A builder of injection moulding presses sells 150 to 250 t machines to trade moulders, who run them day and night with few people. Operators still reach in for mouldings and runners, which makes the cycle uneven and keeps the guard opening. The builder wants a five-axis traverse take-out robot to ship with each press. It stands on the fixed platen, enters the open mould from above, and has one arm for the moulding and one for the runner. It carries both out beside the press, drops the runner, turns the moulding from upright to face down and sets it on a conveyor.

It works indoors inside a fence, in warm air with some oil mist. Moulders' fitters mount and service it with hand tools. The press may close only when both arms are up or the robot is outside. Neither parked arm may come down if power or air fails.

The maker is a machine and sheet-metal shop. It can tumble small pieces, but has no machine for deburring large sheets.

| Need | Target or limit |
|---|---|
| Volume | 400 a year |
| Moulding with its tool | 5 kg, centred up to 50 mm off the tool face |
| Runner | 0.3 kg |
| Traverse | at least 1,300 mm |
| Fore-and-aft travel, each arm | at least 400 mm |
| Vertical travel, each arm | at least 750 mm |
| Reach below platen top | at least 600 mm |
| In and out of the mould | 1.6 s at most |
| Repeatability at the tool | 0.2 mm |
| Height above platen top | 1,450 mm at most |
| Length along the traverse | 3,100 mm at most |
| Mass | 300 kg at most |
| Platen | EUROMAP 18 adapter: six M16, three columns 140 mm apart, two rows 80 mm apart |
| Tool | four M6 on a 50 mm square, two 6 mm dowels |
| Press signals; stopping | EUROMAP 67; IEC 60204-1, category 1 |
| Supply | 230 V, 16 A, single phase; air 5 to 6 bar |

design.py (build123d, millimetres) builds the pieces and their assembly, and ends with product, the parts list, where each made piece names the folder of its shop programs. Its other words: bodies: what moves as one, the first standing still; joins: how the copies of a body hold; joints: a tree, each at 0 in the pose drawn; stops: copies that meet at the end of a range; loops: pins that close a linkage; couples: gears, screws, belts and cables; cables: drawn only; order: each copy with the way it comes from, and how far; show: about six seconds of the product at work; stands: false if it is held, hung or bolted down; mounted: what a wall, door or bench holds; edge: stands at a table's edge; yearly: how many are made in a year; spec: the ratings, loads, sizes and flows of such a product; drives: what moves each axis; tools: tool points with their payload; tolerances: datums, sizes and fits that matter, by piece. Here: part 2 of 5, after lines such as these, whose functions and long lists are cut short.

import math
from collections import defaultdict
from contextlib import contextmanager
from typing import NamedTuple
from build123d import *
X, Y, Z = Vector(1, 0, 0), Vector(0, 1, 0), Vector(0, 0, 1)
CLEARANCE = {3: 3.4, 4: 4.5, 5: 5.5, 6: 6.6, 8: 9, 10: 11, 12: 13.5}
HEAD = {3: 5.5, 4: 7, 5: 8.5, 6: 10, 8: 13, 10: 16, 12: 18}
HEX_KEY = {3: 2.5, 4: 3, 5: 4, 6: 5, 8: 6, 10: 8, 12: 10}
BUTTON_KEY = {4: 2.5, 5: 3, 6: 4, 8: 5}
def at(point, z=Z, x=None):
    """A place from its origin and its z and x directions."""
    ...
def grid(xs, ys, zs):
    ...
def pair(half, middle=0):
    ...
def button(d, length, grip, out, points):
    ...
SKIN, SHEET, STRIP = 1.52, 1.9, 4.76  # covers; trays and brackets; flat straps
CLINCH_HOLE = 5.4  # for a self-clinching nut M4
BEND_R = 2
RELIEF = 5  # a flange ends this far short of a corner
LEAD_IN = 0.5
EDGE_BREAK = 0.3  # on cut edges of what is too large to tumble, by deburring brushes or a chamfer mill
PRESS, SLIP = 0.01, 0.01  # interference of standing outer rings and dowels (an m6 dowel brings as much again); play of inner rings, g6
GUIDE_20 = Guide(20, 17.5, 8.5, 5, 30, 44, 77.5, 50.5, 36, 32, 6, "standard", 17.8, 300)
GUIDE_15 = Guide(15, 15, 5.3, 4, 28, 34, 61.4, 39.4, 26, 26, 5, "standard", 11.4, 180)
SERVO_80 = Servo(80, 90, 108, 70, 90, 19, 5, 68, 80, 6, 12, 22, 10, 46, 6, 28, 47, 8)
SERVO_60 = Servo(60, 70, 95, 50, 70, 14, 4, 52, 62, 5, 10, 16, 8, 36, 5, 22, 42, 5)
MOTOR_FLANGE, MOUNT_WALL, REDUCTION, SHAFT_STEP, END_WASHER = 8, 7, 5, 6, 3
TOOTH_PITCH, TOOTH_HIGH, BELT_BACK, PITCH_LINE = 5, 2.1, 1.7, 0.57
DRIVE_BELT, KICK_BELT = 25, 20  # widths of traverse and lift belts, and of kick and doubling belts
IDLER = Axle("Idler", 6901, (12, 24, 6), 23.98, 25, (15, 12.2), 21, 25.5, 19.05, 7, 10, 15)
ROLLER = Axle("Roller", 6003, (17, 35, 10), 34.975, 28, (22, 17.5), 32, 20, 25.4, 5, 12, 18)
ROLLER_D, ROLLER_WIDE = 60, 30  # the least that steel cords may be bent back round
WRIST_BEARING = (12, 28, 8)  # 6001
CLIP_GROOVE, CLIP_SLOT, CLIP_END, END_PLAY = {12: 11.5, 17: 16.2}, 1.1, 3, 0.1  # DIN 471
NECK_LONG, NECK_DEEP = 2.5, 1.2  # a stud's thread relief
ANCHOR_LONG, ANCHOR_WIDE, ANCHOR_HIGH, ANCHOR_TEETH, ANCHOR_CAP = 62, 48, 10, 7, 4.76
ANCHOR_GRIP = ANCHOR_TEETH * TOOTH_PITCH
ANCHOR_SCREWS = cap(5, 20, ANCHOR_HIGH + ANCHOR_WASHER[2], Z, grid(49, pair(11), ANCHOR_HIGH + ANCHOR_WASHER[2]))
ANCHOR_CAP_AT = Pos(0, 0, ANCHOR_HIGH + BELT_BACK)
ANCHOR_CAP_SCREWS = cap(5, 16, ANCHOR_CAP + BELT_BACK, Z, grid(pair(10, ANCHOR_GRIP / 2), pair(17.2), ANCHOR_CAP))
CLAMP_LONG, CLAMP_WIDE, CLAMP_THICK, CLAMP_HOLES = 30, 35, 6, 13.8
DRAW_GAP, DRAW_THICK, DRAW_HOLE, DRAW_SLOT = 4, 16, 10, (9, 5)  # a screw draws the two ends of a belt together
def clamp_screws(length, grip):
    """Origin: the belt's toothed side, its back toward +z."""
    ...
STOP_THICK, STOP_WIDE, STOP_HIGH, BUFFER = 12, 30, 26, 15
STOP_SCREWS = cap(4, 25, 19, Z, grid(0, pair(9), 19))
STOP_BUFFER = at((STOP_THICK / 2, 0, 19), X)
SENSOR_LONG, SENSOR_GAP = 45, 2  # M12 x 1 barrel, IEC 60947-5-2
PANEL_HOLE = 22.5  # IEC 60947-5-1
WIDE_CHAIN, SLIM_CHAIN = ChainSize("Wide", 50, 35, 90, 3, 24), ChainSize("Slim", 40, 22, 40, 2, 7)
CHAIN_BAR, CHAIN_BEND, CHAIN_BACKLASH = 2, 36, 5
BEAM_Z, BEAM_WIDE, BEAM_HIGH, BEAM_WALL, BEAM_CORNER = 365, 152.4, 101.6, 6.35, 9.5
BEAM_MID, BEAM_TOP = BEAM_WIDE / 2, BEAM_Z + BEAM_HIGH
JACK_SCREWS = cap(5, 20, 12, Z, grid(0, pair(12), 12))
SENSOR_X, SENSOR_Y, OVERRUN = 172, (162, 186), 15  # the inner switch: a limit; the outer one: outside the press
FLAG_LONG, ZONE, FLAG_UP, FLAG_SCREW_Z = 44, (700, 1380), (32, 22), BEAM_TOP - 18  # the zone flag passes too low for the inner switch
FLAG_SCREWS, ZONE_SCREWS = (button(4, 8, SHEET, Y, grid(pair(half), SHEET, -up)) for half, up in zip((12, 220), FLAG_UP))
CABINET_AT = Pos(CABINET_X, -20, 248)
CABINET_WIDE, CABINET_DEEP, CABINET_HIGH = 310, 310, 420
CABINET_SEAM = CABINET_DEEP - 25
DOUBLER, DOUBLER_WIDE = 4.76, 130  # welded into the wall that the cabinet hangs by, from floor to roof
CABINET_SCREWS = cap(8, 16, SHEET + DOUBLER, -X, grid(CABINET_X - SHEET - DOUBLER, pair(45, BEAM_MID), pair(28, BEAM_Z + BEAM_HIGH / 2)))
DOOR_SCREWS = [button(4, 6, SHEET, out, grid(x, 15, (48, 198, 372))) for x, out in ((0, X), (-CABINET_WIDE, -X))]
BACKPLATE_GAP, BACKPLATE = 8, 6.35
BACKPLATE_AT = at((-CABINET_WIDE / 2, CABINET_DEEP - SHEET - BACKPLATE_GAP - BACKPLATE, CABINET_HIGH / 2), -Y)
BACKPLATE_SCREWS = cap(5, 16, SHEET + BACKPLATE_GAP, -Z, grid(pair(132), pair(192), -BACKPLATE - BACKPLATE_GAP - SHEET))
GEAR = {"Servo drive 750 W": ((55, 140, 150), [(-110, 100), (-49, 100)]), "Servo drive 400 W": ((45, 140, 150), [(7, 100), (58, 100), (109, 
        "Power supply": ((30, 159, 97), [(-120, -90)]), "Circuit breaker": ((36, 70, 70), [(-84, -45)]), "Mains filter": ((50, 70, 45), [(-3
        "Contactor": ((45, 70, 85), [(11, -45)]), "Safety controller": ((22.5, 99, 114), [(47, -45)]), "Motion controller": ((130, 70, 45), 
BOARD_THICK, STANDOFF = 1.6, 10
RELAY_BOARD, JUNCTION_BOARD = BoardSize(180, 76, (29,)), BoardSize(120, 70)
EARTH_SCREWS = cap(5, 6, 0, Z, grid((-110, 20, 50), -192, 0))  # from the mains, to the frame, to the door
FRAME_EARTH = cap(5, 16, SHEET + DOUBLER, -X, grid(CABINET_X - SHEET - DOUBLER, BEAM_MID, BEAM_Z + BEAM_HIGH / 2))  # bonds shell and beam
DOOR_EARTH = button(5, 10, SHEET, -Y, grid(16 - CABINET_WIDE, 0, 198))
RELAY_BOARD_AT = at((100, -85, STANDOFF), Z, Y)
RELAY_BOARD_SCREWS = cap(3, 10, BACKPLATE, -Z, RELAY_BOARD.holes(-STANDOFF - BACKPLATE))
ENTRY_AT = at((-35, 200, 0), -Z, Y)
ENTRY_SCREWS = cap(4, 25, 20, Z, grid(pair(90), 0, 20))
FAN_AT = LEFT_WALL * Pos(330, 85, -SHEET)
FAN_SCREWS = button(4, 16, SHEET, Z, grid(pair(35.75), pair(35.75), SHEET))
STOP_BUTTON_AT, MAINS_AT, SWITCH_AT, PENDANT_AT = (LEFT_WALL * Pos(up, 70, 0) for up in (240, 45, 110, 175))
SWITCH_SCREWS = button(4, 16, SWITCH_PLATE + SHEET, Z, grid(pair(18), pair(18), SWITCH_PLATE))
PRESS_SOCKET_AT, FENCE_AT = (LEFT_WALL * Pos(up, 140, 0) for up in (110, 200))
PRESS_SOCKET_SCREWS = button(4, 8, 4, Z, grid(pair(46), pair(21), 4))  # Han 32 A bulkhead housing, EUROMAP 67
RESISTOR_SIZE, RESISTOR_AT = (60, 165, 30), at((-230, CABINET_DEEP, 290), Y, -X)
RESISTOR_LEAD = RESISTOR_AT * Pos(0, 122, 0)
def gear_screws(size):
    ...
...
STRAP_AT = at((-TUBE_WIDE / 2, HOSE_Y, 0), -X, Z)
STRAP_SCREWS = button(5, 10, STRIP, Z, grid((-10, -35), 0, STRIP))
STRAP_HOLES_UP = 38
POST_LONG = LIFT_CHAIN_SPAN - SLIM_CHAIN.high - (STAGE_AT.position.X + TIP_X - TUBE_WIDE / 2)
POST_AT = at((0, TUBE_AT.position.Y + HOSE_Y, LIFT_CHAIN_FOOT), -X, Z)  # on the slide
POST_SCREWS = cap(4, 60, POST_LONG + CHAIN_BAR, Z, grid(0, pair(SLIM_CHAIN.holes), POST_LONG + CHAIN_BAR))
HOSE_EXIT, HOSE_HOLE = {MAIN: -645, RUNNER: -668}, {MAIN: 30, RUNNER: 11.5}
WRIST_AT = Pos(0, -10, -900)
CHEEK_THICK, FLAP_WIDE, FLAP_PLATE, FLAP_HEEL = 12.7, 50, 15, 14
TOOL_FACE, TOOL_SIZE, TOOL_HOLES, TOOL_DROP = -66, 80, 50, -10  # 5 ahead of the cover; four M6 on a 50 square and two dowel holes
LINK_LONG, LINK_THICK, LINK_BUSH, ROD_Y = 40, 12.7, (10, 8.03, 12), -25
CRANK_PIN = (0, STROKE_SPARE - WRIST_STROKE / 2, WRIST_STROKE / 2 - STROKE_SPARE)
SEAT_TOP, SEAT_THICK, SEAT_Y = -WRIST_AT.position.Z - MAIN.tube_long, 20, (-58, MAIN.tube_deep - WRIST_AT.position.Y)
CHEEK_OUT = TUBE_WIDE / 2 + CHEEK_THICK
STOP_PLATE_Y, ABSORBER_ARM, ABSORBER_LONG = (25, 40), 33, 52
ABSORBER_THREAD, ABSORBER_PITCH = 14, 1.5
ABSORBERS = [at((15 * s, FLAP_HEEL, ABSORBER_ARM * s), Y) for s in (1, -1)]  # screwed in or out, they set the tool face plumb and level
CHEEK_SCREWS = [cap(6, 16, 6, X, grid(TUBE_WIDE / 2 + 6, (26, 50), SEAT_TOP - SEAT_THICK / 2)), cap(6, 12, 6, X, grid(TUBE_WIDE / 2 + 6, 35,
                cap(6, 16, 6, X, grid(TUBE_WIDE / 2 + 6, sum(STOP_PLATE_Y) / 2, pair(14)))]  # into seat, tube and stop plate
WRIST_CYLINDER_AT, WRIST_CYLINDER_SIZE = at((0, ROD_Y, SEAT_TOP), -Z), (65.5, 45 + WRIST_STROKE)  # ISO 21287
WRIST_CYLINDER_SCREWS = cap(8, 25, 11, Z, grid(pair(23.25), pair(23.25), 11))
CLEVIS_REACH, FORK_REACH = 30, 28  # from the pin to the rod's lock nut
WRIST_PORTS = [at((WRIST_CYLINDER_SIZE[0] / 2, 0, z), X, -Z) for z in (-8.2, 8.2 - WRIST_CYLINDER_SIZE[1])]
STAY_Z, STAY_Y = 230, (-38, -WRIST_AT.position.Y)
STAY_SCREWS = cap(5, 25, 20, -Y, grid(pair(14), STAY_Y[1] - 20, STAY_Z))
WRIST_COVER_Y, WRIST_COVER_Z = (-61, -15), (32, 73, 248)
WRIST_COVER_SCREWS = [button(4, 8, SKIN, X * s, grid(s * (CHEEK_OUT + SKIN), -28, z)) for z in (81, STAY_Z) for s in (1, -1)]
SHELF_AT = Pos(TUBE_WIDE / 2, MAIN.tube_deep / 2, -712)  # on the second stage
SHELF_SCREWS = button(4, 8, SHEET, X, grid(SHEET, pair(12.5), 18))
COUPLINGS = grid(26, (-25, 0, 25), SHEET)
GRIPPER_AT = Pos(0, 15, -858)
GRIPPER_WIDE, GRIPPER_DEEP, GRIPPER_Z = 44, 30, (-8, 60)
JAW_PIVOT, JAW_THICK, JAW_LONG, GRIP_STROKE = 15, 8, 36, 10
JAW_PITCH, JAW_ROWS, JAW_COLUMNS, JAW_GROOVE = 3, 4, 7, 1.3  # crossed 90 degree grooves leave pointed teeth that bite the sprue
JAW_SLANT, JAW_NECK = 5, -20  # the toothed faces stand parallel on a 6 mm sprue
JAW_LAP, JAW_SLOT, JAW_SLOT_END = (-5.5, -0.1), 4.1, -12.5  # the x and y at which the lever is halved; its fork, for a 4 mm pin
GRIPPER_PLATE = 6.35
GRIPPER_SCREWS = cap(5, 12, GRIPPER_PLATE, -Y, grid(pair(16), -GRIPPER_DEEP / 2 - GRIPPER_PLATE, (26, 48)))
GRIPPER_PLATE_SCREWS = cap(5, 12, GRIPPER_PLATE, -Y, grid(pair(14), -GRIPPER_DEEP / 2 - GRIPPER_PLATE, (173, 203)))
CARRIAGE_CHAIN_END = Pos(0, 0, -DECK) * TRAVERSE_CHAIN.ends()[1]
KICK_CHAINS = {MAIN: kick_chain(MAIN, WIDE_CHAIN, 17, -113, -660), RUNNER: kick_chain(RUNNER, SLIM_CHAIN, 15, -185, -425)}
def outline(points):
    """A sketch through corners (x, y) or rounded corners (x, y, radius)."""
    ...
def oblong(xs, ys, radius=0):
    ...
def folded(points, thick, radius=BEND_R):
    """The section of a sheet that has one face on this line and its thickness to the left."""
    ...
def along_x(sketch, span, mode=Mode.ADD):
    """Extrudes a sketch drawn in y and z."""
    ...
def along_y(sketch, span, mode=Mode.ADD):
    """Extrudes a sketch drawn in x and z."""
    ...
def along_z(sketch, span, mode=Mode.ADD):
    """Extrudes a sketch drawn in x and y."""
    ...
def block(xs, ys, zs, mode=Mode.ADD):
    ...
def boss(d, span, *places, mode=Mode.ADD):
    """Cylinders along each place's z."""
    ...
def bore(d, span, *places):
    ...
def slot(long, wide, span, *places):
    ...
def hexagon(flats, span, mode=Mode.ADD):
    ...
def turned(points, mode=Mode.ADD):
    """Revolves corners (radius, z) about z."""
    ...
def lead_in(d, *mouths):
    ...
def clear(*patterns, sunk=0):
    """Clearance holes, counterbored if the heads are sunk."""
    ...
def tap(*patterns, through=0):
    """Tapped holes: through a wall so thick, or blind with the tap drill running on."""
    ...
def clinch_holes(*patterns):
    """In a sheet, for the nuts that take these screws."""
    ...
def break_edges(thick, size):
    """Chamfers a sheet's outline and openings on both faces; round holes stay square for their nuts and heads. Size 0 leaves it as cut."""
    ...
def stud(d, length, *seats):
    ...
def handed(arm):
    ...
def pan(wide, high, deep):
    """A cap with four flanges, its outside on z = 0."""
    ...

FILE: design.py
def flag_angle(long, sensor_y, screws, edge_break=0):
    with BuildPart() as flag:
        along_x(folded([(sensor_y + 8 - BEAM_WIDE, 0), (0, 0), (0, screws.seats[0].position.Z - 7)], SHEET), pair(long / 2))
        clear(screws)
        break_edges(SHEET, edge_break)
    return flag.part


def make_sensor_flag():
    return flag_angle(FLAG_LONG, SENSOR_Y[0], FLAG_SCREWS)


def make_zone_flag(edge_break=EDGE_BREAK):
    return flag_angle(ZONE[1] - ZONE[0], SENSOR_Y[1], ZONE_SCREWS, edge_break)


def make_traverse_stop():
    with BuildPart() as stop:
        block((-BUMPER_LONG, 0), pair(BUMPER_WIDE / 2), (0, BUMPER_HIGH))
        clear(BUMPER_SCREWS, sunk=8)
        tap(stud(6, 18, BUMPER_BUFFER))
    return stop.part


def make_stop_block():
    with BuildPart() as stop:
        block(pair(STOP_THICK / 2), pair(STOP_WIDE / 2), (0, STOP_HIGH))
        clear(STOP_SCREWS, sunk=7)
        tap(stud(4, 10, STOP_BUFFER), through=STOP_THICK)
    return stop.part


# ---------------------------------------------------------------- belt fittings

def tooth_gaps(first, count, wide, top):
    """Grooves for the teeth of an HTD 5M belt; their ends keep it from creeping out sideways."""
    slot(wide + 2.4, 3.4, (-TOOTH_HIGH - 0.1, 0), *[at((first + k * TOOTH_PITCH, 0, top), Z, Y) for k in range(count)])


def make_belt_anchor():
    with BuildPart() as anchor:
        block((0, ANCHOR_LONG), pair(ANCHOR_WIDE / 2), (0, ANCHOR_HIGH))
        tooth_gaps(TOOTH_PITCH / 2, ANCHOR_TEETH, DRIVE_BELT, ANCHOR_HIGH)
        tap(ANCHOR_CAP_SCREWS.on(ANCHOR_CAP_AT), through=ANCHOR_HIGH)
        slot(12, 5.8, (-ANCHOR_SCREWS.grip, 0), *ANCHOR_SCREWS.seats)
        tap(stud(5, 13, at((ANCHOR_LONG, 0, ANCHOR_HIGH / 2), X)))
    return anchor.part


def make_anchor_cap():
    with BuildPart() as plate:
        along_z(oblong((0, ANCHOR_GRIP), pair(ANCHOR_WIDE / 2), 2), (0, ANCHOR_CAP))
        clear(ANCHOR_CAP_SCREWS)
    return plate.part


def make_jack_block():
    with BuildPart() as jack:
        block(pair(STOP_THICK / 2), pair(19), (0, JACK_SCREWS.grip))
        clear(JACK_SCREWS)
        bore(CLEARANCE[5], pair(STOP_THICK / 2), at((0, 0, ANCHOR_HIGH / 2), X))
    return jack.part


def toothed_block(thick):
    block(pair(CLAMP_LONG / 2), pair(CLAMP_WIDE / 2), (-thick, 0))
    tooth_gaps((TOOTH_PITCH - CLAMP_LONG) / 2, CLAMP_LONG // TOOTH_PITCH, KICK_BELT, 0)


def make_belt_clamp():
    with BuildPart() as clamp:
        toothed_block(CLAMP_THICK)
        tap(clamp_screws(CLAMP_THICK, 0), through=CLAMP_THICK)
    return clamp.part


def make_draw_clamp():
    with BuildPart() as clamp:
        toothed_block(DRAW_THICK)
        tap(DRAW_CLAMP_SCREWS)
        bore(CLEARANCE[5], pair(CLAMP_LONG / 2), at((0, 0, -DRAW_HOLE), X))
    return clamp.part


def make_belt_lug():
    with BuildPart() as lug:
        block(pair(CLAMP_LONG / 2), pair(CLAMP_WIDE / 2), (BELT_BACK, BELT_BACK - LUG_BACK))
        clear(LUG_SCREWS)
        bore(CLEARANCE[5], pair(CLAMP_LONG / 2), at((0, 0, BELT_BACK - LUG_BACK + DRAW_SCREW_X), X))
    return lug.part


def clip_end(d, z):
    """The end of a shaft from the bearing's face at z outward, with its circlip groove."""
    r, floor, z = (d - SLIP) / 2, CLIP_GROOVE[d] / 2, z + END_PLAY
    return [(r, z), (floor, z), (floor, z + CLIP_SLOT), (r, z + CLIP_SLOT), (r, z + CLIP_END - LEAD_IN), (r - LEAD_IN, z + CLIP_END), (0, z + CLIP_END)]


def axle_stud(axle):
    r, collar, high, tip = axle.thread / 2, axle.sleeve[0] / 2, axle.out - axle.span / 2, -axle.thread_long
    neck = r - NECK_DEEP
    with BuildPart() as pin:
        turned([(0, tip), (r - 1, tip), (r, tip + 1), (r, -NECK_LONG), (neck, -NECK_LONG), (neck, 0), (collar, 0), (collar, high), ((axle.size[0] - SLIP) / 2, high),
                *clip_end(axle.size[0], high + axle.span)])
        hexagon(axle.flats, (0, axle.flats_high))
    return pin.part


def make_idler_stud():
    return axle_stud(IDLER)


def make_roller_stud():
    return axle_stud(ROLLER)


def bearing_seats(axle, half):
    """The bore of a wheel: a bearing seat at each end, with a shoulder between."""
    seat, floor = axle.seat / 2, axle.span / 2 - axle.size[2]
    upper = [(axle.shoulder / 2, floor), (seat, floor), (seat, half - LEAD_IN), (seat + LEAD_IN, half), (0, half)]
    turned(upper + [(r, -z) for r, z in upper[::-1]], Mode.SUBTRACT)


def make_belt_roller():
    with BuildPart() as roller:
        Cylinder(ROLLER_D / 2, ROLLER_WIDE)
        chamfer(roller.edges().filter_by(GeomType.CIRCLE), LEAD_IN)
        bearing_seats(ROLLER, ROLLER_WIDE / 2)
    return roller.part


def make_kick_idler_pin():
    collar, end, top = IDLER.sleeve[0] / 2, (PIN_END[0] - SLIP) / 2, PIN_SHOULDER + PIN_END[1]
    half = [(collar, PIN_COLLAR), ((IDLER.size[0] - SLIP) / 2, PIN_COLLAR), *clip_end(IDLER.size[0], PIN_COLLAR + IDLER.span)[:-1],
            (end, PIN_SHOULDER), (end, top - LEAD_IN), (end - LEAD_IN, top), (0, top)]
    with BuildPart() as pin:
        turned(half + [(radius, -z) for radius, z in half[::-1]])
    return pin.part


def make_idler_block():
    """Carries an end of the kick idlers' pin; its lip takes the belts' pull to the end of the beam"""
    end, low, wall, lip = KICK_Y[0] - KICK_PIN_Y, PIN_SHOULDER + 0.4, KICK_HIGH / 2 - KICK_WALL, KICK_HIGH / 2 - 1.5
    with BuildPart() as holder:
        along_x(outline([(end - IDLER_LIP, low), (28, low), (28, wall), (end, wall), (end, lip), (end - IDLER_LIP, lip)]), pair(IDLER_BLOCK / 2))
        bore(PIN_END[0] + 0.02, (low, wall))
        bore(4, (0, IDLER_LIP - end), IDLER_SET_SCREW)
        tap(IDLER_BLOCK_SCREWS)
    return holder.part


def sleeve(outer, inner, long):
    with BuildPart() as spacer:
        boss(outer, (0, long))
        bore(inner, (0, long))
    return spacer.part


def make_idler_spacer():
    return sleeve(*IDLER.sleeve, IDLER.span - 2 * IDLER.size[2])


def make_roller_spacer():
    return sleeve(*ROLLER.sleeve, ROLLER.span - 2 * ROLLER.size[2])


# ---------------------------------------------------------------- cabinet

def make_cabinet_body(edge_break=EDGE_BREAK):
    with BuildPart() as body:
        along_z(folded([(0, 0), (0, CABINET_DEEP), (-CABINET_WIDE, CABINET_DEEP), (-CABINET_WIDE, CABINET_SEAM)], SHEET), (0, CABINET_HIGH))
        clear(DOOR_SCREWS[0], CABINET_SCREWS.seen_from(CABINET_AT), FRAME_EARTH.seen_from(CABINET_AT), BACKPLATE_SCREWS.on(BACKPLATE_AT))
        clinch_holes(gear_screws(RESISTOR_SIZE).on(RESISTOR_AT))
        bore(9, (-SHEET, 0), RESISTOR_LEAD)
        break_edges(SHEET, edge_break)
    return body.part


def make_cabinet_doubler():
    with BuildPart() as doubler:
        along_x(oblong(pair(DOUBLER_WIDE / 2, BEAM_MID - CABINET_AT.position.Y), (SHEET, CABINET_HIGH - SHEET), 3), (-SHEET - DOUBLER, -SHEET))
        clear(CABINET_SCREWS.seen_from(CABINET_AT), FRAME_EARTH.seen_from(CABINET_AT))
    return doubler.part


def make_cabinet_side(edge_break=EDGE_BREAK):
    with BuildPart() as side:
        block((-CABINET_WIDE, SHEET - CABINET_WIDE), (0, CABINET_SEAM), (0, CABINET_HIGH))
        clear(DOOR_SCREWS[1], FAN_SCREWS.on(FAN_AT), SWITCH_SCREWS.on(SWITCH_AT))
        bore(10.5, (-SHEET, 0), SWITCH_AT)
        clinch_holes(PRESS_SOCKET_SCREWS.on(PRESS_SOCKET_AT))
        bore(PANEL_HOLE, (-SHEET, 0), STOP_BUTTON_AT, MAINS_AT, PENDANT_AT, FENCE_AT)
        slot(74, 34, (-SHEET, 0), PRESS_SOCKET_AT)
        slot(60, 6, (0, SHEET), *[FAN_AT * Pos(0, 10 * k, 0) for k in range(-3, 4)])  # fan grille
        break_edges(SHEET, edge_break)
    return side.part


def cabinet_deck():
    along_z(outline([(-SHEET, SHEET + 0.5), (-SHEET, CABINET_DEEP - SHEET, BEND_R), (SHEET - CABINET_WIDE, CABINET_DEEP - SHEET, BEND_R), (SHEET - CABINET_WIDE, SHEET + 0.5)]), (0, SHEET))


def make_cabinet_roof(edge_break=EDGE_BREAK):
    with BuildPart() as roof:
        cabinet_deck()
        break_edges(SHEET, edge_break)
    return roof.part


def make_cabinet_floor(edge_break=EDGE_BREAK):
    with BuildPart() as floor:
        cabinet_deck()
        slot(168, 30, (-SHEET, 0), ENTRY_AT)
        clinch_holes(ENTRY_SCREWS.on(ENTRY_AT))
        slot(120, 5, (0, SHEET), *map(Pos, grid(-160, [130 + 12 * k for k in range(8)], 0)))  # air inlet
        break_edges(SHEET, edge_break)
    return floor.part


def make_cabinet_door(edge_break=EDGE_BREAK):
    left, right = SHEET - CABINET_WIDE, -SHEET
    with BuildPart() as door:
        along_z(folded([(left, 25), (left, 0), (right, 0), (right, 25)], SHEET), (10, CABINET_HIGH - 10))
        block((left + RELIEF, right - RELIEF), (0, SHEET), (0, CABINET_HIGH))
        for zs in ((0, 8), (CABINET_HIGH - 8, CABINET_HIGH)):
            block((left + 0.5, right - 0.5), (0, SHEET), zs)
        clinch_holes(*DOOR_SCREWS)
        clear(DOOR_EARTH)
        break_edges(SHEET, edge_break)
    return door.part


def make_backplate(edge_break=EDGE_BREAK):
    with BuildPart() as plate:
        along_z(oblong(pair(139), pair(199), 3), (-BACKPLATE, 0))
        tap(BACKPLATE_SCREWS, EARTH_SCREWS, *[gear_screws(size).on(*map(Pos, places)) for size, places in GEAR.values()], through=BACKPLATE)
        clear(RELAY_BOARD_SCREWS.on(RELAY_BOARD_AT))
        break_edges(BACKPLATE, edge_break)
    return plate.part


def bare_board(size):
    with BuildPart() as board:
        along_z(oblong(pair(size.long / 2), pair(size.wide / 2)), (0, BOARD_THICK))
        bore(3.2, (0, BOARD_THICK), *map(Pos, size.holes()))
    return board.part


def make_relay_board():
    return bare_board(RELAY_BOARD)


def make_junction_board():
    return bare_board(JUNCTION_BOARD)


# ---------------------------------------------------------------- carriage

def make_carriage_plate():
    through = (-CARRIAGE_THICK, 0)
    with BuildPart() as plate:
        block(CARRIAGE_X, (0, CARRIAGE_DEEP), through)
        along_z(oblong(pair(72, DRIVE_X), (44, 104), 8), through, Mode.SUBTRACT)  # for the belt rollers
        along_z(oblong((45, 160), (150, 300), 15), through, Mode.SUBTRACT)  # air for the motor
        along_z(oblong((178, HOOD_X[1] + 20), pair(47, CHAIN_Y), 8), (CHAIN_SEAT, 0), Mode.SUBTRACT)
        clear(CARRIAGE_SCREWS, KICK_SCREWS, KICK_MOUNT_SCREWS, sunk=12)
        tap(TRAVERSE_MOUNT_SCREWS.on(TRAVERSE_MOUNT_AT), WIDE_CHAIN.screws(8).on(CARRIAGE_CHAIN_END), through=CARRIAGE_THICK)
        tap(BUMPER_SCREWS.on(*STRIKERS), *HOOD_SCREWS, LID_SCREWS[1], gear_screws(VALVES_SIZE).on(VALVES_AT))
        bore(12, through, *[Pos(SENSOR_X, y, 0) for y in SENSOR_Y])
        bore(8 - PRESS, through, *[Pos(x, y, 0) for x, y, _ in KICK_DOWELS])
    return plate.part


def reducer_seat(servo, place, behind):
    """A pocket for the reducer's body, the bore for its pilot and the holes for its screws."""
    bore(servo.body + 2, (-behind, 0), place)
    bore(servo.pilot + 0.02, (0, MOUNT_WALL), place)
    lead_in(servo.pilot + 0.02, place * Rot(180, 0, 0))
    clear(servo.face_screws().on(place))


def make_traverse_drive_mount():
    half = [(63, -DRIVE_Z - 33, 8), (63, -DRIVE_Z, 5), (91, -DRIVE_Z), (91, EAR_HIGH - DRIVE_Z), (66, EAR_HIGH - DRIVE_Z, 8), (48, 54, 25)]
    with BuildPart() as mount:
        along_z(outline(half + [(-p[0], *p[1:]) for p in half[::-1]]), (-TRAVERSE_MOUNT, 0))
        reducer_seat(SERVO_80, TRAVERSE_SERVO, TRAVERSE_MOUNT)
        tap(ROLLER.studs(TRAVERSE_ROLLERS, Z), through=TRAVERSE_MOUNT)
        clear(TRAVERSE_MOUNT_SCREWS)
    return mount.part


def make_kick_drive_mount():
    high, low = (place.position.Z for place in KICK_SERVOS)
    with BuildPart() as mount:
        along_x(outline([(116, 0), (304, 0), (304, low), (202, low, 9), (202, high), (116, high)]), (KICK_X[0], 32))
        along_x(outline([(100, -10), (284, -10), (284, low - MOUNT_WALL, 9), (191, low - MOUNT_WALL), (191, high - MOUNT_WALL, 9), (100, high - MOUNT_WALL)]), (-30, 32), Mode.SUBTRACT)
        for place in KICK_SERVOS:
            bore(SERVO_60.pilot + 0.02, (0, MOUNT_WALL), place)
            lead_in(SERVO_60.pilot + 0.02, place * Rot(180, 0, 0))
            clear(SERVO_60.face_screws().on(place))
        tap(KICK_MOUNT_SCREWS)
    return mount.part


def make_kick_beam():
    (back, face), (low, high) = KICK_X, RECESS_Z
    with BuildPart() as beam:
        along_y(outline([(back, 0, 2), (face, 0), (face, low), (RECESS_X, low), (RECESS_X, high), (face, high), (face, KICK_HIGH), (back, KICK_HIGH, 2)]), KICK_Y)
        block((face, face + RAIL_SHOULDER), pair(KICK_RAIL / 2, KICK_RAIL_Y), (high, KICK_RAIL_Z[1] - GUIDE_15.size / 2))  # the upper rail lies on it; the lower is set from that one
        along_y(oblong(KICK_ROOM, (KICK_WALL, KICK_HIGH - KICK_WALL), 1), KICK_Y, Mode.SUBTRACT)
        along_x(oblong((KICK_Y[0] - 20, KICK_PIN_Y + 27), (low + 3, high - 3), 7), (0, face), Mode.SUBTRACT)  # the idlers reach through here
        tap(GUIDE_15.rail_screws(KICK_RAIL).on(*KICK_RAILS), STOP_SCREWS.on(*KICK_STOPS), through=face - KICK_ROOM[1])
        tap(KICK_TRAY_SCREWS, *[screws.on(KICK_CAP_AT) for screws in KICK_CAP_SCREWS], through=KICK_WALL)
        clear(KICK_SCREWS)
        bore(8.02, (0, KICK_WALL), *[Pos(x, y, 0) for x, y, _ in KICK_DOWELS])
        clear(IDLER_BLOCK_SCREWS.on(*IDLER_BLOCKS), sunk=KICK_WALL)
    return beam.part


def make_nut_plate():
    with BuildPart() as plate:
        along_z(oblong((KICK_ROOM[0] + 2, KICK_ROOM[1] - 2), (0, KICK_Y[1] - 2), 3), (KICK_WALL, KICK_WALL + NUT_PLATE))
        tap(KICK_SCREWS, through=NUT_PLATE)
    return plate.part


def make_kick_end_cap():
    with BuildPart() as end:
        pan(KICK_CAP_X[1] - KICK_CAP_X[0], KICK_HIGH + 2 * SKIN, KICK_CAP_DEEP)
        clear(*KICK_CAP_SCREWS)
    return end.part


def make_kick_chain_tray(edge_break=EDGE_BREAK):
    (far, near, web), (front, _) = KICK_TRAY_X, KICK_TRAY_Y
    with BuildPart() as tray:
        along_y(folded([(0, 0), (web - SHEET, 0), (web - SHEET, KICK_TRAY_Z), (far, KICK_TRAY_Z)], SHEET), KICK_TRAY_Y)
        along_z(outline([(far, front), (near, front), (near, -790), (far, -740)]), (KICK_TRAY_Z - SHEET, KICK_TRAY_Z), Mode.SUBTRACT)
        block((web - SHEET, 0), (front, front + KICK_CAP_DEEP + 2), (-RELIEF, 0), Mode.SUBTRACT)  # clears the end cap
        clear(KICK_TRAY_SCREWS)
        clinch_holes(*[chain.size.screws().on(chain.ends()[0]) for chain in KICK_CHAINS.values()])
        break_edges(SHEET, edge_break)
    return tray.part


def make_hood(edge_break=EDGE_BREAK):
    (left, right), (low, top) = HOOD_X, HOOD_Z
    with BuildPart() as hood:
        along_y(folded([(right, low), (right, top), (left, top), (left, low)], SKIN, HOOD_R), HOOD_Y)
        slot(*VENT_SLOT, (-SKIN, 0), *[at(p, X) for p in grid(right, VENT_Y, VENT_Z)])
        bore(PANEL_HOLE, (-SKIN, 0), *GAUGES)
        along_x(oblong(pair(48, CHAIN_Y), (low - 10, 27), 3), (right - SKIN, right), Mode.SUBTRACT)
        clear(*HOOD_SCREWS, LID_SCREWS[0], JUNCTION_SCREWS.on(JUNCTION_AT))
        break_edges(SKIN, edge_break)
    return hood.part


def make_hood_front(edge_break=EDGE_BREAK):
    (left, right), top, thick = CARRIAGE_X, HOOD_Z[1] - SKIN, (0, SKIN)
    with BuildPart() as front:
        along_y(outline([(right, 10), (right, top, HOOD_R), (left, top, HOOD_R), (left, HOOD_NOTCH), (KICK_X[0] - 3, HOOD_NOTCH, 3), (KICK_X[0] - 3, KICK_HIGH + 3, 3), (24, KICK_HIGH + 3, 3), (24, 10)]), thick)
        clear(EJECTOR_SCREW.on(*EJECTORS).seen_from(Pos(0, HOOD_Y[0], 0)))
        break_edges(SKIN, edge_break)
    return front.part


def make_hood_lid(edge_break=EDGE_BREAK):
    (left, right), top = (CARRIAGE_X[0] + 0.5, CARRIAGE_X[1] - 0.5), HOOD_Z[1] - SKIN
    flange = (left + HOOD_R + 10, right - HOOD_R - 10)
    with BuildPart() as lid:
        along_y(outline([(right, HOOD_Z[0]), (right, top - 0.5, HOOD_R), (left, top - 0.5, HOOD_R), (left, HOOD_Z[0])]), (-SHEET, 0))
        block((flange[0] - 2, flange[1] + 2), (-SHEET, 0), (top - 6, top), Mode.SUBTRACT)
        along_x(folded([(0, top - 20), (0, top), (-24, top)], SHEET), flange)
        slot(80, 6, (-SHEET, 0), *[at(p, Y) for p in grid((-45, 55, 155), 0, [250 + 12 * k for k in range(4)])])
        clinch_holes(LID_SCREWS[0].seen_from(Pos(0, HOOD_Y[1], 0)))
        clear(LID_SCREWS[1].seen_from(Pos(0, HOOD_Y[1], 0)))
        break_edges(SHEET, edge_break)
    return lid.part


# ---------------------------------------------------------------- slides

def slant_y(z):
    """The outside of the slide cover's slanted front."""
    return COVER_Y[0] + (COVER_KNEE - z) * math.tan(math.radians(COVER_SLANT))

def slide_plate(arm):
    front, top, through = COVER_Y[0] + SKIN, COVER_Z[1] - SKIN, (0, SLIDE_THICK)
    slant = math.radians(COVER_SLANT)
    crown = [(12, 272, 8), (12, 312, 5), (-38, 312, 5), (-38, top, 8)] if arm is MAIN else [(0, 272, 8), (-20, top, 8)]
    with BuildPart() as plate:
        along_x(outline([(slant_y(-60) + SKIN / math.cos(slant), -60, 5), (45, -60, 5), (SLIDE_INNER, -15, 5), (SLIDE_INNER, 225, 5), (50, 272, 5), *crown, (front, top, 5),
                         (front, COVER_KNEE + SKIN * math.tan(slant / 2), 20)]), through)
        bore(arm.servo.body + 4, through, at((0, *LIFT_AXIS), X))
        bore(9, through, at((0, *LEAD_HOLE), X))
        fixed, drawn = (LUG_SCREWS.on(place) for place in kick_clamps(arm))
        clear(KICK_BLOCK_SCREWS, LIFT_BLOCK_SCREWS, BELT_ARM_SCREWS.on(BELT_ARM_AT), fixed, sunk=8)
        slot(*LUG_SLOT, (-drawn.grip, 0), *drawn.seats)  # the second lug slides to tighten the belt
        slot(*LUG_HEAD_SLOT, (0, 8), *drawn.seats)
        tap(LIFT_MOUNT_SCREWS, STRIKER_SCREWS.on(STRIKER_AT), POST_SCREWS.on(POST_AT), bracket_screws(arm), through=SLIDE_THICK)
        tap(STOP_SCREWS.on(*slide_stops(arm)), *COVER_SCREWS, stud(4, 10, SLIDE_BUFFER))
        bore(12, (0, SENSOR_LONG), *SLIDE_SENSORS)
        bore(8 - PRESS, through, *[at((0, y, z), X) for _, y, z in LIFT_MOUNT_DOWELS])
        if arm is MAIN:
            bore(16, through, LOCK_AT)
            tap(LOCK_GUIDE_SCREWS, through=SLIDE_THICK)
        handed(arm)
    return plate.part


def make_main_slide_plate():
    return slide_plate(MAIN)


def make_runner_slide_plate():
    return slide_plate(RUNNER)


def make_kick_striker():
    with BuildPart() as striker:
        block(pair(KICK_HIGH / 2), pair(STRIKER_BAR / 2), (0, STRIKER_BAR))
        clear(STRIKER_SCREWS)
    return striker.part


def make_lock_guide():  # carries the arm's weight off the lock cylinder's rod
    with BuildPart() as guide:
        along_x(outline([(36, 261, 3), (36, 242, 3), (51, 212, 3), (66, 212, 3), (66, 243, 3), (52, 261, 3)]), (SLIDE_THICK, LOCK_REACH))
        bore(10.2, (0, LOCK_REACH), LOCK_AT)
        clear(LOCK_GUIDE_SCREWS, sunk=12)
    return guide.part


def lift_drive_mount(arm):
    with BuildPart() as mount:
        along_x(outline([(-45, 10, 10), (-45, 252, 10), (-156, 252, 30), (-156, 140, 25), (-84, 10, 10)]), (SLIDE_THICK, LIFT_MOUNT_FACE))
        reducer_seat(arm.servo, LIFT_SERVO, LIFT_MOUNT)
        tap(ROLLER.studs(LIFT_STUDS, X))
        clear(LIFT_MOUNT_SCREWS, sunk=8)
        bore(8.02, (0, LIFT_MOUNT_FACE), *[at(p, X) for p in LIFT_MOUNT_DOWELS])
        handed(arm)
    return mount.part


def make_main_drive_mount():
    return lift_drive_mount(MAIN)


def make_runner_drive_mount():
    return lift_drive_mount(RUNNER)


def slide_cover(arm, edge_break):
    (front, back), (low, top) = COVER_Y, COVER_Z
    corners = [Vector(COVER_WIDE, y, z) for y, z in ((back, top), (front, top), (front, COVER_KNEE), (slant_y(low), low))]
    inset = RELIEF / math.cos(math.radians(COVER_SLANT))
    with BuildPart() as cover:
        along_x(outline([(back, top - RELIEF), (front + RELIEF, top - RELIEF), (front + RELIEF, COVER_KNEE + RELIEF * math.tan(math.radians(COVER_SLANT / 2))), (slant_y(low) + inset, low), (back, low)]),
                (COVER_WIDE - SKIN, COVER_WIDE))
        for a, b, bend, leg in zip(corners, corners[1:], ((0, RELIEF), (RELIEF, 1.5), (1.5, 0)), ((0, 0), (SKIN + 0.4, 0.4), (0.4, 0))):  # top, front, slant
            edge, long = Plane(a, x_dir=-X, z_dir=b - a), (b - a).length
            inward = 1 if edge.y_dir.dot(Vector(COVER_WIDE, back, COVER_KNEE) - a) > 0 else -1
            section = folded([(0, 12 * inward), (0, 0), (COVER_WIDE, 0)][::inward], SKIN)
            extrude(edge.offset(bend[0]) * section, long - sum(bend), dir=edge.z_dir)
            extrude(edge.offset(leg[0]) * oblong((RELIEF, COVER_WIDE), (0, SKIN * inward)), long - sum(leg), dir=edge.z_dir)
        extrude(Plane(corners[3], x_dir=X, z_dir=(corners[2] - corners[3]).cross(-X)) * oblong((-COVER_WIDE - 5, -92), (32, 66), 3), 5, both=True, mode=Mode.SUBTRACT)  # shows the home switch
        clear(*COVER_SCREWS)
        break_edges(SKIN, edge_break)
        handed(arm)
    return cover.part


def make_main_slide_cover(edge_break=EDGE_BREAK):
    return slide_cover(MAIN, edge_break)


def make_runner_slide_cover(edge_break=EDGE_BREAK):
    return slide_cover(RUNNER, edge_break)


def bracket_chain_screws(arm):
    """Those of the kick chain's moving end, as the slide sees them."""
    chain = KICK_CHAINS[arm]
    return button(4, 6, CHAIN_BAR, -Z, grid(pair(chain.size.holes, chain.start.position.X - SLIDE_X), sum(BRACKET_Y) / 2, arm.bracket_z - CHAIN_BAR))


def make_main_chain_bracket():
    (front, back), here = BRACKET_Y, Pos(0, 0, MAIN.bracket_z)
    with BuildPart() as bracket:
        along_x(folded([(front + 6, 0), (back, 0), (back, 20)], SHEET), (BRACKET_X[MAIN], -RELIEF))
        along_x(folded([(front + 12, SHEET), (front, SHEET), (front, -34)], SHEET), (-106, -RELIEF))
        along_y(folded([(0, -38), (0, SHEET), (-12, SHEET)], SHEET), (front + RELIEF, back - RELIEF))
        clear(bracket_screws(MAIN).seen_from(here))
        clinch_holes(bracket_chain_screws(MAIN).seen_from(here))
    return bracket.part


def make_runner_chain_bracket():
    (front, back), here = BRACKET_Y, Pos(0, 0, RUNNER.bracket_z)
    with BuildPart() as bracket:
        along_x(folded([(front, 18), (front, 0), (back, 0), (back, 18)], SHEET), (BRACKET_X[RUNNER], -RELIEF))
        along_y(folded([(-12, 0), (0, 0), (0, 38)], SHEET), (front + RELIEF, back - RELIEF))
        clear(bracket_screws(RUNNER).seen_from(here))
        clinch_holes(bracket_chain_screws(RUNNER).seen_from(here))
        handed(RUNNER)
    return bracket.part


def make_chain_post():
    with BuildPart() as post:
        block(pair(9), pair(15), (0, POST_LONG))
        clear(POST_SCREWS)
    return post.part


def make_belt_arm():
    """Reaches round the first stage to the doubling belt."""
    screws = CARRIER_SCREWS.on(CARRIER_AT).seen_from(BELT_ARM_AT)
    (front, back), nose = BELT_ARM_Y, screws.seats[0].position.Y
    with BuildPart() as arm:
        along_z(outline([(0, front), (108, front, 5), (108, nose, 7), (145, nose, 2), (145, nose + screws.grip), (88, nose + screws.grip, 5), (88, back, 7), (0, back)]), pair(BELT_ARM_HIGH / 2))
        tap(BELT_ARM_SCREWS)
        clear(screws)
    return arm.part


def make_clamp_carrier():
    with BuildPart() as carrier:
        along_z(oblong((-12, CARRIER_LONG - 12), pair(CLAMP_WIDE / 2 + 1), 3), (BELT_BACK, BELT_BACK + CARRIER_THICK))
        tap(CARRIER_SCREWS, through=CARRIER_THICK)
        fixed, drawn = (DRAW_CLAMP_SCREWS.on(Pos(x, 0, 0)) for x in CARRIER_CLAMPS[::-1])
        clear(fixed)
        slot(*DRAW_SLOT, (-drawn.grip, 0), *drawn.seats)  # the lower clamp slides to tighten the belt
    return carrier.part


# ---------------------------------------------------------------- arms

def first_stage(arm):
    (left, right), (front, back) = STAGE_ROOM
    w, d, lift_edge, tip_edge = STAGE_WIDE / 2, STAGE_DEEP / 2, -GUIDE_20.size / 2, TIP_X + GUIDE_15.size / 2
    with BuildPart() as stage:
        along_z(outline([(-w, -d), (w, -d, 1), (w, d), (-w, d)]), (0, STAGE_LONG))
        block((-w - RAIL_SHOULDER, -w), (lift_edge - 4, lift_edge), (0, STAGE_LONG))
        block((tip_edge, tip_edge + 4), (d, d + RAIL_SHOULDER), (0, STAGE_LONG))
        along_z(oblong(*STAGE_ROOM, 3), (0, STAGE_LONG), Mode.SUBTRACT)
        tap(GUIDE_20.rail_screws(LIFT_RAIL).on(LIFT_RAIL_AT), through=STAGE_WIDE / 2 + left)
        tap(IDLER.studs(DOUBLING_STUDS, X), through=STAGE_WIDE / 2 - right)
        tap(ANCHOR_SCREWS.on(*STAGE_ANCHORS), through=STAGE_DEEP / 2 + front + 3)
        tap(GUIDE_15.rail_screws(TIP_RAIL).on(TIP_RAIL_AT), through=STAGE_DEEP / 2 - back)
        tap(END_SCREWS.on(*END_PLATES))
        if arm is MAIN:
            tap(CATCH_SCREWS.on(CATCH_AT), through=STAGE_DEEP / 2 - back + 3)
        handed(arm)
    return stage.part


def make_main_first_stage():
    return first_stage(MAIN)


def make_runner_first_stage():
    return first_stage(RUNNER)


def make_stage_end_plate():
    with BuildPart() as plate:
        half = [(-65, 34, 4), (42, 34, 4), (47, ARM_COVER_WIDE / 2 - SKIN, 4), (70, ARM_COVER_WIDE / 2 - SKIN, 4)]
        along_z(outline(half + [(x, -y, r) for x, y, r in half[::-1]]), (0, END_PLATE))
        clear(END_SCREWS)
        bore(CLEARANCE[5], (0, END_PLATE), *map(Pos, grid(LIFT_BELT_X, pair(STAGE_DEEP / 2 + ANCHOR_HIGH / 2), 0)))
        bore(4, (0, END_PLATE), *map(Pos, grid(END_BUFFER[0], pair(END_BUFFER[1]), 0)))
        bore(CLEARANCE[4], (0, END_PLATE), *map(Pos, grid(ARM_FLAG_AT.position.X, pair(ARM_FLAG[1]), 0)))
        tap(ARM_COVER_SCREWS, through=END_PLATE)
        tap(*FLANGE_SCREWS)
    return plate.part


def make_arm_flag():
    with BuildPart() as post:
        boss(ARM_FLAG_D, (0, ARM_FLAG_HIGH))
        tap(ARM_FLAG_SCREW)
    return post.part


def make_lock_catch():
    with BuildPart() as catch:
        along_z(outline([(0, 7.5), (0, -12), (CATCH_LONG - 8 / math.tan(math.radians(CATCH_RAMP)), -12), (CATCH_LONG, -4), (CATCH_LONG, 7.5)]), (0, STOP_HIGH))
        clear(CATCH_SCREWS, sunk=8)
    return catch.part


def arm_cover_screws():
    return [screws.on(place) for place, flange in zip(END_PLATES, FLANGE_SCREWS) for screws in (ARM_COVER_SCREWS, flange)]


def make_arm_cover(edge_break=EDGE_BREAK):
    w, h = ARM_COVER_WIDE / 2, STAGE_LONG / 2 + END_PLATE + SKIN
    with BuildPart() as cover:
        along_z(folded([(ARM_COVER_X - 9.5, -w), (ARM_COVER_X, -w), (ARM_COVER_X, w), (47, w)], SKIN), pair(h - RELIEF))
        along_y(folded([(47, -h), (ARM_COVER_X, -h), (ARM_COVER_X, h), (47, h)], SKIN), pair(w - RELIEF))
        block((47, ARM_COVER_X - RELIEF), (w - SKIN, w), pair(h))
        clear(*[screws.seen_from(Pos(0, 0, STAGE_LONG / 2)) for screws in arm_cover_screws()])
        break_edges(SKIN, edge_break)
    return cover.part


def hose_exit(arm):
    return at((TUBE_WIDE / 2, arm.tube_deep / 2, HOSE_EXIT[arm]), X)


def second_stage(arm):
    w = TUBE_WIDE / 2
    with BuildPart() as tube:
        block(pair(w), (0, arm.tube_deep), (-arm.tube_long, 0))
        block(pair(w - TUBE_WALL), (TUBE_WALL, arm.tube_deep - TUBE_WALL), (-arm.tube_long, 0), Mode.SUBTRACT)
        chamfer(tube.edges().filter_by(Plane.XY), EDGE_BREAK)  # the sawn ends, inside and out
        clear(TIP_BLOCK_SCREWS, sunk=arm.tube_deep)  # cutter and key reach them through holes in the far wall
        tap(TIP_BRACKET_SCREWS.on(TIP_BRACKET_AT), STRAP_SCREWS.on(STRAP_AT), through=TUBE_WALL)
        bore(HOSE_HOLE[arm], (-TUBE_WALL, 0), hose_exit(arm))
        if arm is MAIN:
            tap(*[screws.on(WRIST_AT) for screws in (cheek_screws(1)[1], cheek_screws(-1)[1], STAY_SCREWS)], SHELF_SCREWS.on(SHELF_AT), through=TUBE_WALL)
        else:
            tap(GRIPPER_PLATE_SCREWS.on(GRIPPER_AT), through=TUBE_WALL)
        handed(arm)
    return tube.part


def make_main_second_stage():
    return second_stage(MAIN)


def make_runner_second_stage():
    return second_stage(RUNNER)


def make_tip_bracket():
    """Ties the second stage to the doubling belt."""
    belt, end = TIP_CLAMP.position.Y + BELT_BACK, TIP_CLAMP.position.X + CLAMP_WIDE / 2 + 1
    with BuildPart() as bracket:
        along_z(outline([(0, 24), (0, belt + 2), (2, belt + 2), (2, belt), (end, belt), (end, belt + CARRIER_THICK), (TIP_BRACKET_LEG, belt + CARRIER_THICK), (TIP_BRACKET_LEG, 24)]), pair(TIP_BRACKET_HIGH / 2))
        clear(TIP_BRACKET_SCREWS, DOUBLING_SCREWS.on(TIP_CLAMP))
    return bracket.part


def make_chain_strap():
    with BuildPart() as strap:
        along_z(oblong((-45, STRAP_HOLES_UP + 10), pair(12.5), 3), (0, STRIP))
        clear(STRAP_SCREWS)
        bore(4, (0, STRIP), *map(Pos, grid(STRAP_HOLES_UP, pair(SLIM_CHAIN.holes), 0)))
    return strap.part


# ---------------------------------------------------------------- wrist

def cheek_screws(side):
    return [screws._replace(seats=[at((side * s.position.X, s.position.Y, s.position.Z), X * side) for s in screws.seats]) for screws in CHEEK_SCREWS]


def wrist_cheek(side):
    outside, ledge = at((side * CHEEK_OUT, 0, 0), X * side), SEAT_TOP - SEAT_THICK  # the cylinder's seat lies on the ledge
    with BuildPart() as cheek:
        along_x(outline([(-24, -24, 20), (STOP_PLATE_Y[1], -24, 5), (STOP_PLATE_Y[1], 48, 20), (SEAT_Y[1], 80, 10), (SEAT_Y[1], 160, 5), (17, 160, 5),
                         (17, ledge - 8, 7), (2, ledge - 8, 7), (2, ledge), (-45, ledge, 3), (-45, 45, 10), (-24, 24, 10)]), sorted((side * TUBE_WIDE / 2, side * CHEEK_OUT)))
        bore(WRIST_BEARING[1] - PRESS, (-WRIST_BEARING[2], 0), outside)
        lead_in(WRIST_BEARING[1] - PRESS, outside)
        bore(24, (-CHEEK_THICK, 0), outside)
        clear(*cheek_screws(side), sunk=CHEEK_THICK)
        tap(WRIST_COVER_SCREWS[side < 0], through=CHEEK_THICK)
    return cheek.part


def make_right_wrist_cheek():
    return wrist_cheek(1)


def make_left_wrist_cheek():
    return wrist_cheek(-1)


def make_cylinder_seat():
    with BuildPart() as seat:
        half = [(CHEEK_OUT - 3, SEAT_Y[0], 5), (CHEEK_OUT - 3, 9), (TUBE_WIDE / 2, 9, 7), (TUBE_WIDE / 2, SEAT_Y[1])]
        along_z(outline(half + [(-p[0], *p[1:]) for p in half[::-1]]), (SEAT_TOP - SEAT_THICK, SEAT_TOP))
        bore(30, (0, SEAT_THICK), WRIST_CYLINDER_AT)
        clear(WRIST_CYLINDER_SCREWS.on(WRIST_CYLINDER_AT), sunk=9)
        tap(cheek_screws(1)[0], cheek_screws(-1)[0])
    return seat.part


def make_wrist_stop_plate():
    with BuildPart() as plate:
        block(pair(TUBE_WIDE / 2), STOP_PLATE_Y, pair(ABSORBER_ARM + 12))
        bore(ABSORBER_THREAD, (0, ABSORBER_LONG), *ABSORBERS)
        tap(cheek_screws(1)[2], cheek_screws(-1)[2])
    return plate.part


def make_wrist_flap():
    back = TOOL_FACE + FLAP_PLATE
    with BuildPart() as flap:
        along_y(oblong(pair(TOOL_SIZE / 2), pair(TOOL_SIZE / 2, TOOL_DROP), 3), (TOOL_FACE, back))
        for s in (1, -1):  # the lugs, with the link between them
            block((s * 10.5, s * FLAP_WIDE / 2), (back, FLAP_HEEL), (-FLAP_HEEL, ABSORBER_ARM + 8))
        bore(WRIST_BEARING[0] + 0.03, pair(FLAP_WIDE / 2), at((0, 0, 0), X))
        bore(8 - PRESS, pair(FLAP_WIDE / 2), at(CRANK_PIN, X))
        bore(4, (0, FLAP_HEEL), at((18, 0, 0), Y))
        bore(6.02, (0, FLAP_PLATE), *[at(p, Y) for p in grid(0, TOOL_FACE, pair(TOOL_HOLES / 2, TOOL_DROP))])
        tap(stud(6, 8, *[at(p, -Y) for p in grid(pair(TOOL_HOLES / 2), TOOL_FACE, pair(TOOL_HOLES / 2, TOOL_DROP))]))
    return flap.part


def make_wrist_pin():
    half = clip_end(WRIST_BEARING[0], CHEEK_OUT)
    with BuildPart() as pin:
        turned(half + [(radius, -z) for radius, z in half[::-1]])
    return pin.part


def make_wrist_link():
    with BuildPart() as link:
        with BuildSketch():
            with Locations((LINK_LONG / 2, 0)):
                SlotCenterToCenter(LINK_LONG, 18)
        extrude(amount=LINK_THICK / 2, both=True)
        bore(LINK_BUSH[0] - PRESS, pair(LINK_THICK / 2), Pos(), Pos(LINK_LONG, 0, 0))
    return link.part


def make_wrist_clevis():
    with BuildPart() as clevis:
        block(pair(10), pair(10), (-8, CLEVIS_REACH))
        block(pair(LINK_THICK / 2 + 0.2), pair(10), (-8, 11), Mode.SUBTRACT)
        bore(8 - PRESS, pair(10), at((0, 0, 0), X))
        bore(12, (11, CLEVIS_REACH))
    return clevis.part


def make_cover_stay():
    here = Pos(0, 0, STAY_Z)
    with BuildPart() as stay:
        half = [(CHEEK_OUT, STAY_Y[0]), (CHEEK_OUT, -20), (21, -20, 7), (21, STAY_Y[1])]
        along_z(outline(half + [(-p[0], *p[1:]) for p in half[::-1]]), pair(7))
        clear(STAY_SCREWS.seen_from(here), sunk=30)
        tap(*[screws.seen_from(here) for screws in WRIST_COVER_SCREWS[2:]])
    return stay.part


def make_wrist_cover():
    w, (front, back), (lip, low, top) = CHEEK_OUT + SKIN, WRIST_COVER_Y, WRIST_COVER_Z
    with BuildPart() as cover:
        along_z(folded([(-w, back), (-w, front), (w, front), (w, back)], SKIN), (low, top))
        along_y(oblong(pair(w - RELIEF), (lip, low + 10), 3), (front, front + SKIN))
        slot(50, 18, (0, 10), *[WRIST_CYLINDER_AT * port * Rot(0, 0, 90) * Pos(-16, 0, 0) for port in WRIST_PORTS])  # the flow controls stand out through these
        clear(*WRIST_COVER_SCREWS)
    return cover.part


def make_coupling_shelf():
    with BuildPart() as shelf:
        along_y(folded([(0, 26), (0, 0), (20, 0)], SHEET), pair(22))
        along_z(oblong((15, 38), pair(36), 3), (0, SHEET))
        clear(SHELF_SCREWS)
        bore(12.5, (-SHEET, 0), *map(Pos, COUPLINGS))
    return shelf.part


# ---------------------------------------------------------------- runner gripper

def make_gripper_plate():
    with BuildPart() as plate:
        half = [(GRIPPER_WIDE / 2, 17, 3), (GRIPPER_WIDE / 2, 60, 5), (14, 75, 5), (14, 145, 5), (GRIPPER_WIDE / 2, 160, 5), (GRIPPER_WIDE / 2, 213, 3)]
        along_y(outline(half + [(-p[0], *p[1:]) for p in half[::-1]]), (-GRIPPER_DEEP / 2 - GRIPPER_PLATE, -GRIPPER_DEEP / 2))
        clear(GRIPPER_SCREWS, GRIPPER_PLATE_SCREWS)
        handed(RUNNER)
    return plate.part


def make_gripper_body():
    low, top = GRIPPER_Z
    with BuildPart() as body:
        block(pair(GRIPPER_WIDE / 2), pair(GRIPPER_DEEP / 2), GRIPPER_Z)
        block(pair(GRIPPER_WIDE / 2), pair(JAW_THICK / 2 + 0.15), (low, 12), Mode.SUBTRACT)
        bore(20.5, GRIPPER_Z)
        bore(22, (top - 22, top))  # M22 x 1.5 nose of an ISO 6432 cylinder
        bore(5 - PRESS, pair(GRIPPER_DEEP / 2), *[at(p, Y) for p in grid(pair(JAW_PIVOT), 0, 0)])
        tap(GRIPPER_SCREWS)
        handed(RUNNER)
    return body.part


def jaw_face(up):
    """The x and z of the gripping face, so far above the jaw's tip."""
    return up * math.tan(math.radians(JAW_SLANT)) - JAW_PIVOT, up - JAW_LONG


def jaw_grooves():
    """The two ends of each groove's floor."""
    def floor(row, column):
        x, z = jaw_face(row * JAW_PITCH)
        return Vector(x + JAW_GROOVE, (column - JAW_COLUMNS / 2) * JAW_PITCH, z)

    return ([(floor(row, -1), floor(row, JAW_COLUMNS + 1)) for row in range(JAW_ROWS + 1)] +
            [(floor(-1, column), floor(JAW_ROWS + 1, column)) for column in range(JAW_COLUMNS + 1)])


def plain_jaw():
    """Origin on its pin; the forked lever points to -x, and is halved to pass the other jaw's."""
    middle, wide = -JAW_PIVOT, JAW_COLUMNS * JAW_PITCH
    with BuildPart(mode=Mode.PRIVATE) as jaw:
        along_y(outline([(6, 6, 5), (middle - 6, 6, 1), (middle - 6, -6, 1), (-5, -6, 4.5), (-5, -23, 4.5), jaw_face(JAW_ROWS * JAW_PITCH), jaw_face(0), (-4, -JAW_LONG, 3), (6, -18, 5)]), pair(wide / 2))
        for s in (1, -1):
            block((middle - 6, 6), (s * JAW_THICK / 2, s * wide / 2), (JAW_NECK, 6), Mode.SUBTRACT)
        block((middle - 6, JAW_LAP[0]), (JAW_LAP[1], JAW_THICK / 2), (-12, 6), Mode.SUBTRACT)
        slot(2 * JAW_PIVOT, JAW_SLOT, pair(JAW_THICK / 2), at((JAW_SLOT_END - JAW_PIVOT, 0, 0), Y))
        bore(5.03, pair(JAW_THICK / 2), at((0, 0, 0), Y))
    return jaw.part


def make_gripper_jaw():
    with BuildPart() as jaw:
        add(plain_jaw())
        for start, end in jaw_grooves():
            way = (end - start).normalized()
            across = Plane(start, x_dir=way.cross(way.cross(X)), z_dir=way)
            extrude(across * outline([(0, 0), (2, -2), (2, 2)]), (end - start).length, dir=way, mode=Mode.SUBTRACT)
    return jaw.part


def make_gripper_fork():
    with BuildPart() as fork:
        block(pair(5.5), pair(8), (-4.5, FORK_REACH))
        block(pair(5.5), pair(JAW_THICK / 2 + 0.15), (-4.5, 14), Mode.SUBTRACT)
        bore(4 - PRESS, pair(8), at((0, 0, 0), Y))
        bore(8, (14, FORK_REACH))
    return fork.part


# ---------------------------------------------------------------- standard parts

def make_cap_screw(d, length):
    r, head = d / 2, HEAD[d] / 2
    with BuildPart() as screw:
        turned([(0, -length), (0.76 * r, -length), (r, 0.12 * d - length), (r, 0), (head, 0), (head, 0.9 * d), (head - 0.1 * d, d), (0, d)])
        hexagon(HEX_KEY[d], (0.45 * d, d), Mode.SUBTRACT)
    return screw.part


def make_button_screw(d, length):
    r = d / 2
    with BuildPart() as screw:
        turned([(0, -length), (0.76 * r, -length), (r, 0.12 * d - length), (r, 0), (0.95 * d, 0), (0.95 * d, 0.1 * d), (0.75 * d, 0.42 * d, 0.7 * d), (0.39 * d, 0.55 * d), (0, 0.55 * d)])
        hexagon(BUTTON_KEY[d], (0.2 * d, 0.55 * d), Mode.SUBTRACT)
    return screw.part


def make_set_screw():
    with BuildPart() as screw:
        boss(4, (-6, 0))
        hexagon(2, (-2.3, 0), Mode.SUBTRACT)
    return screw.part


def make_nut(d, flats, high):
    with BuildPart() as nut:
        hexagon(flats, (0, high))
        bore(d, (0, high))
    return nut.part


def make_clinch_nut():
    with BuildPart() as nut:
        turned([(2, -0.9), (CLINCH_HOLE / 2, -0.9), (CLINCH_HOLE / 2, 0), (3.95, 0), (3.95, 2), (2, 2)])
    return nut.part


def make_dowel(d, length):
    with BuildPart() as pin:
        boss(d, (0, length))
        chamfer(pin.edges().filter_by(GeomType.CIRCLE), d / 10)
    return pin.part


def make_circlip(groove, hole, wide, gap, lug=3.3, back=1.8):
    inner, across = groove / 2, gap / 2 + wide / 2
    with BuildPart() as ring:
        with BuildSketch() as flat:
            with Locations((0, 0.2 * back)):
                Circle(inner + 0.8 * back)  # off centre: the ring thins towards its lugs
            with Locations((-across, -0.6 * inner), (across, -0.6 * inner)):
                Rectangle(wide, inner + lug, align=(Align.CENTER, Align.MAX))
            Circle(inner + lug, mode=Mode.INTERSECT)
            Circle(inner, mode=Mode.SUBTRACT)
            Rectangle(gap, inner + 2 * lug, align=(Align.CENTER, Align.MAX), mode=Mode.SUBTRACT)
            fillet(flat.vertices(), 0.15 * back)
            down = math.sqrt((inner + lug - hole) ** 2 - across ** 2)
            with Locations((-across, -down), (across, -down)):
                Circle(hole / 2, mode=Mode.SUBTRACT)  # for the pliers
        extrude(amount=1)
    return ring.part


def make_inner_ring(size):
    return sleeve(size[0] + 0.32 * (size[1] - size[0]), size[0], size[2])


def make_outer_ring(size):
    inner, outer, wide = size
    with BuildPart() as ring:
        boss(outer, (0, wide))
        bore(inner + 0.32 * (outer - inner) + 0.04, (0, wide))
        for span in ((0, 0.3), (wide - 0.3, wide)):  # the seals lie below the ring's faces
            bore(outer - 3, span)
    return ring.part


def rail_section(guide, play=0):
    w, high = guide.size / 2 + play, guide.rail_high
    waist = w - 0.13 * guide.size
    half = [(w, 0), (w, 0.45 * high), (waist, 0.58 * high), (waist, 0.68 * high), (w, 0.8 * high), (w, high + play)]
    return outline(half + [(-y, z) for y, z in half[::-1]])


def make_rail(guide, length):
    screws = guide.rail_screws(length)
    with BuildPart() as rail:
        along_x(rail_section(guide), pair(length / 2))
        bore(0.3 * guide.size, (-screws.grip, 0), *screws.seats)
        bore(HEAD[guide.screw] + 0.1 * guide.size - 1, (0, guide.sink), *screws.seats)
    return rail.part


def make_guide_block(guide):
    with BuildPart() as runner:
        along_x(oblong(pair(guide.wide / 2), (4.5, guide.high), 0.6), pair(guide.steel / 2))
        block(pair(guide.long / 2), pair(guide.wide / 2 - 0.5), (4.5, guide.high - 1))  # end caps with wipers
        along_x(rail_section(guide, 0.05), pair(guide.long / 2), Mode.SUBTRACT)
        bore(guide.screw, (-guide.tapped, 0), *guide.block_screws(0, 0).seats)
    return runner.part


def make_grommet(hole, wall):
    r = hole / 2
    with BuildPart() as grommet:
        turned([(r - 1, 1.5, 1), (r + 2, 1.5, 1), (r + 2, 0), (r, 0), (r, -wall), (r + 0.4, -wall), (r - 0.3, -wall - 1.5), (r - 1, -wall - 1.5)])
    return grommet.part


def make_edge_grommet():
    with BuildPart() as trim:
        along_x(oblong((-2, SKIN + 2), (-2, 8), 1.5), (CARRIAGE_X[0] + 1, KICK_X[0] - 7))
        block((CARRIAGE_X[0], KICK_X[0]), (0, SKIN), (0, 8), Mode.SUBTRACT)
    return trim.part


def make_buffer(d, thread, long):
    with BuildPart() as buffer:
        turned([(0, -long), (thread / 2, -long), (thread / 2, 0), (d / 2, 0), (d / 2, BUFFER, 1.5), (0, BUFFER)])
    return buffer.part


# ---------------------------------------------------------------- servos, reducers, pulleys and belts

def motor_section(servo):
    """A square with its corners cut away for the flange screws."""
    w, c = servo.frame / 2, servo.motor_circle / 2 * math.sqrt(0.5) - servo.motor_screw - 1
    quarter = [(w, c, 1.5), (c, c, 4), (c, w, 1.5)]
    return outline([(a * x - b * y, b * x + a * y, r) for a, b in ((1, 0), (0, 1), (-1, 0), (0, -1)) for x, y, r in quarter])


def motor_socket(mouth):
    """An M15 x 1 socket with a keyway."""
    place = at(mouth, X)
    boss(20, (-14, -9), place)
    boss(15, (-9, -4.5), place)
    with Locations(place * Pos(4, 0, -5)):
        Box(2.2, 2.2, 5, mode=Mode.SUBTRACT)
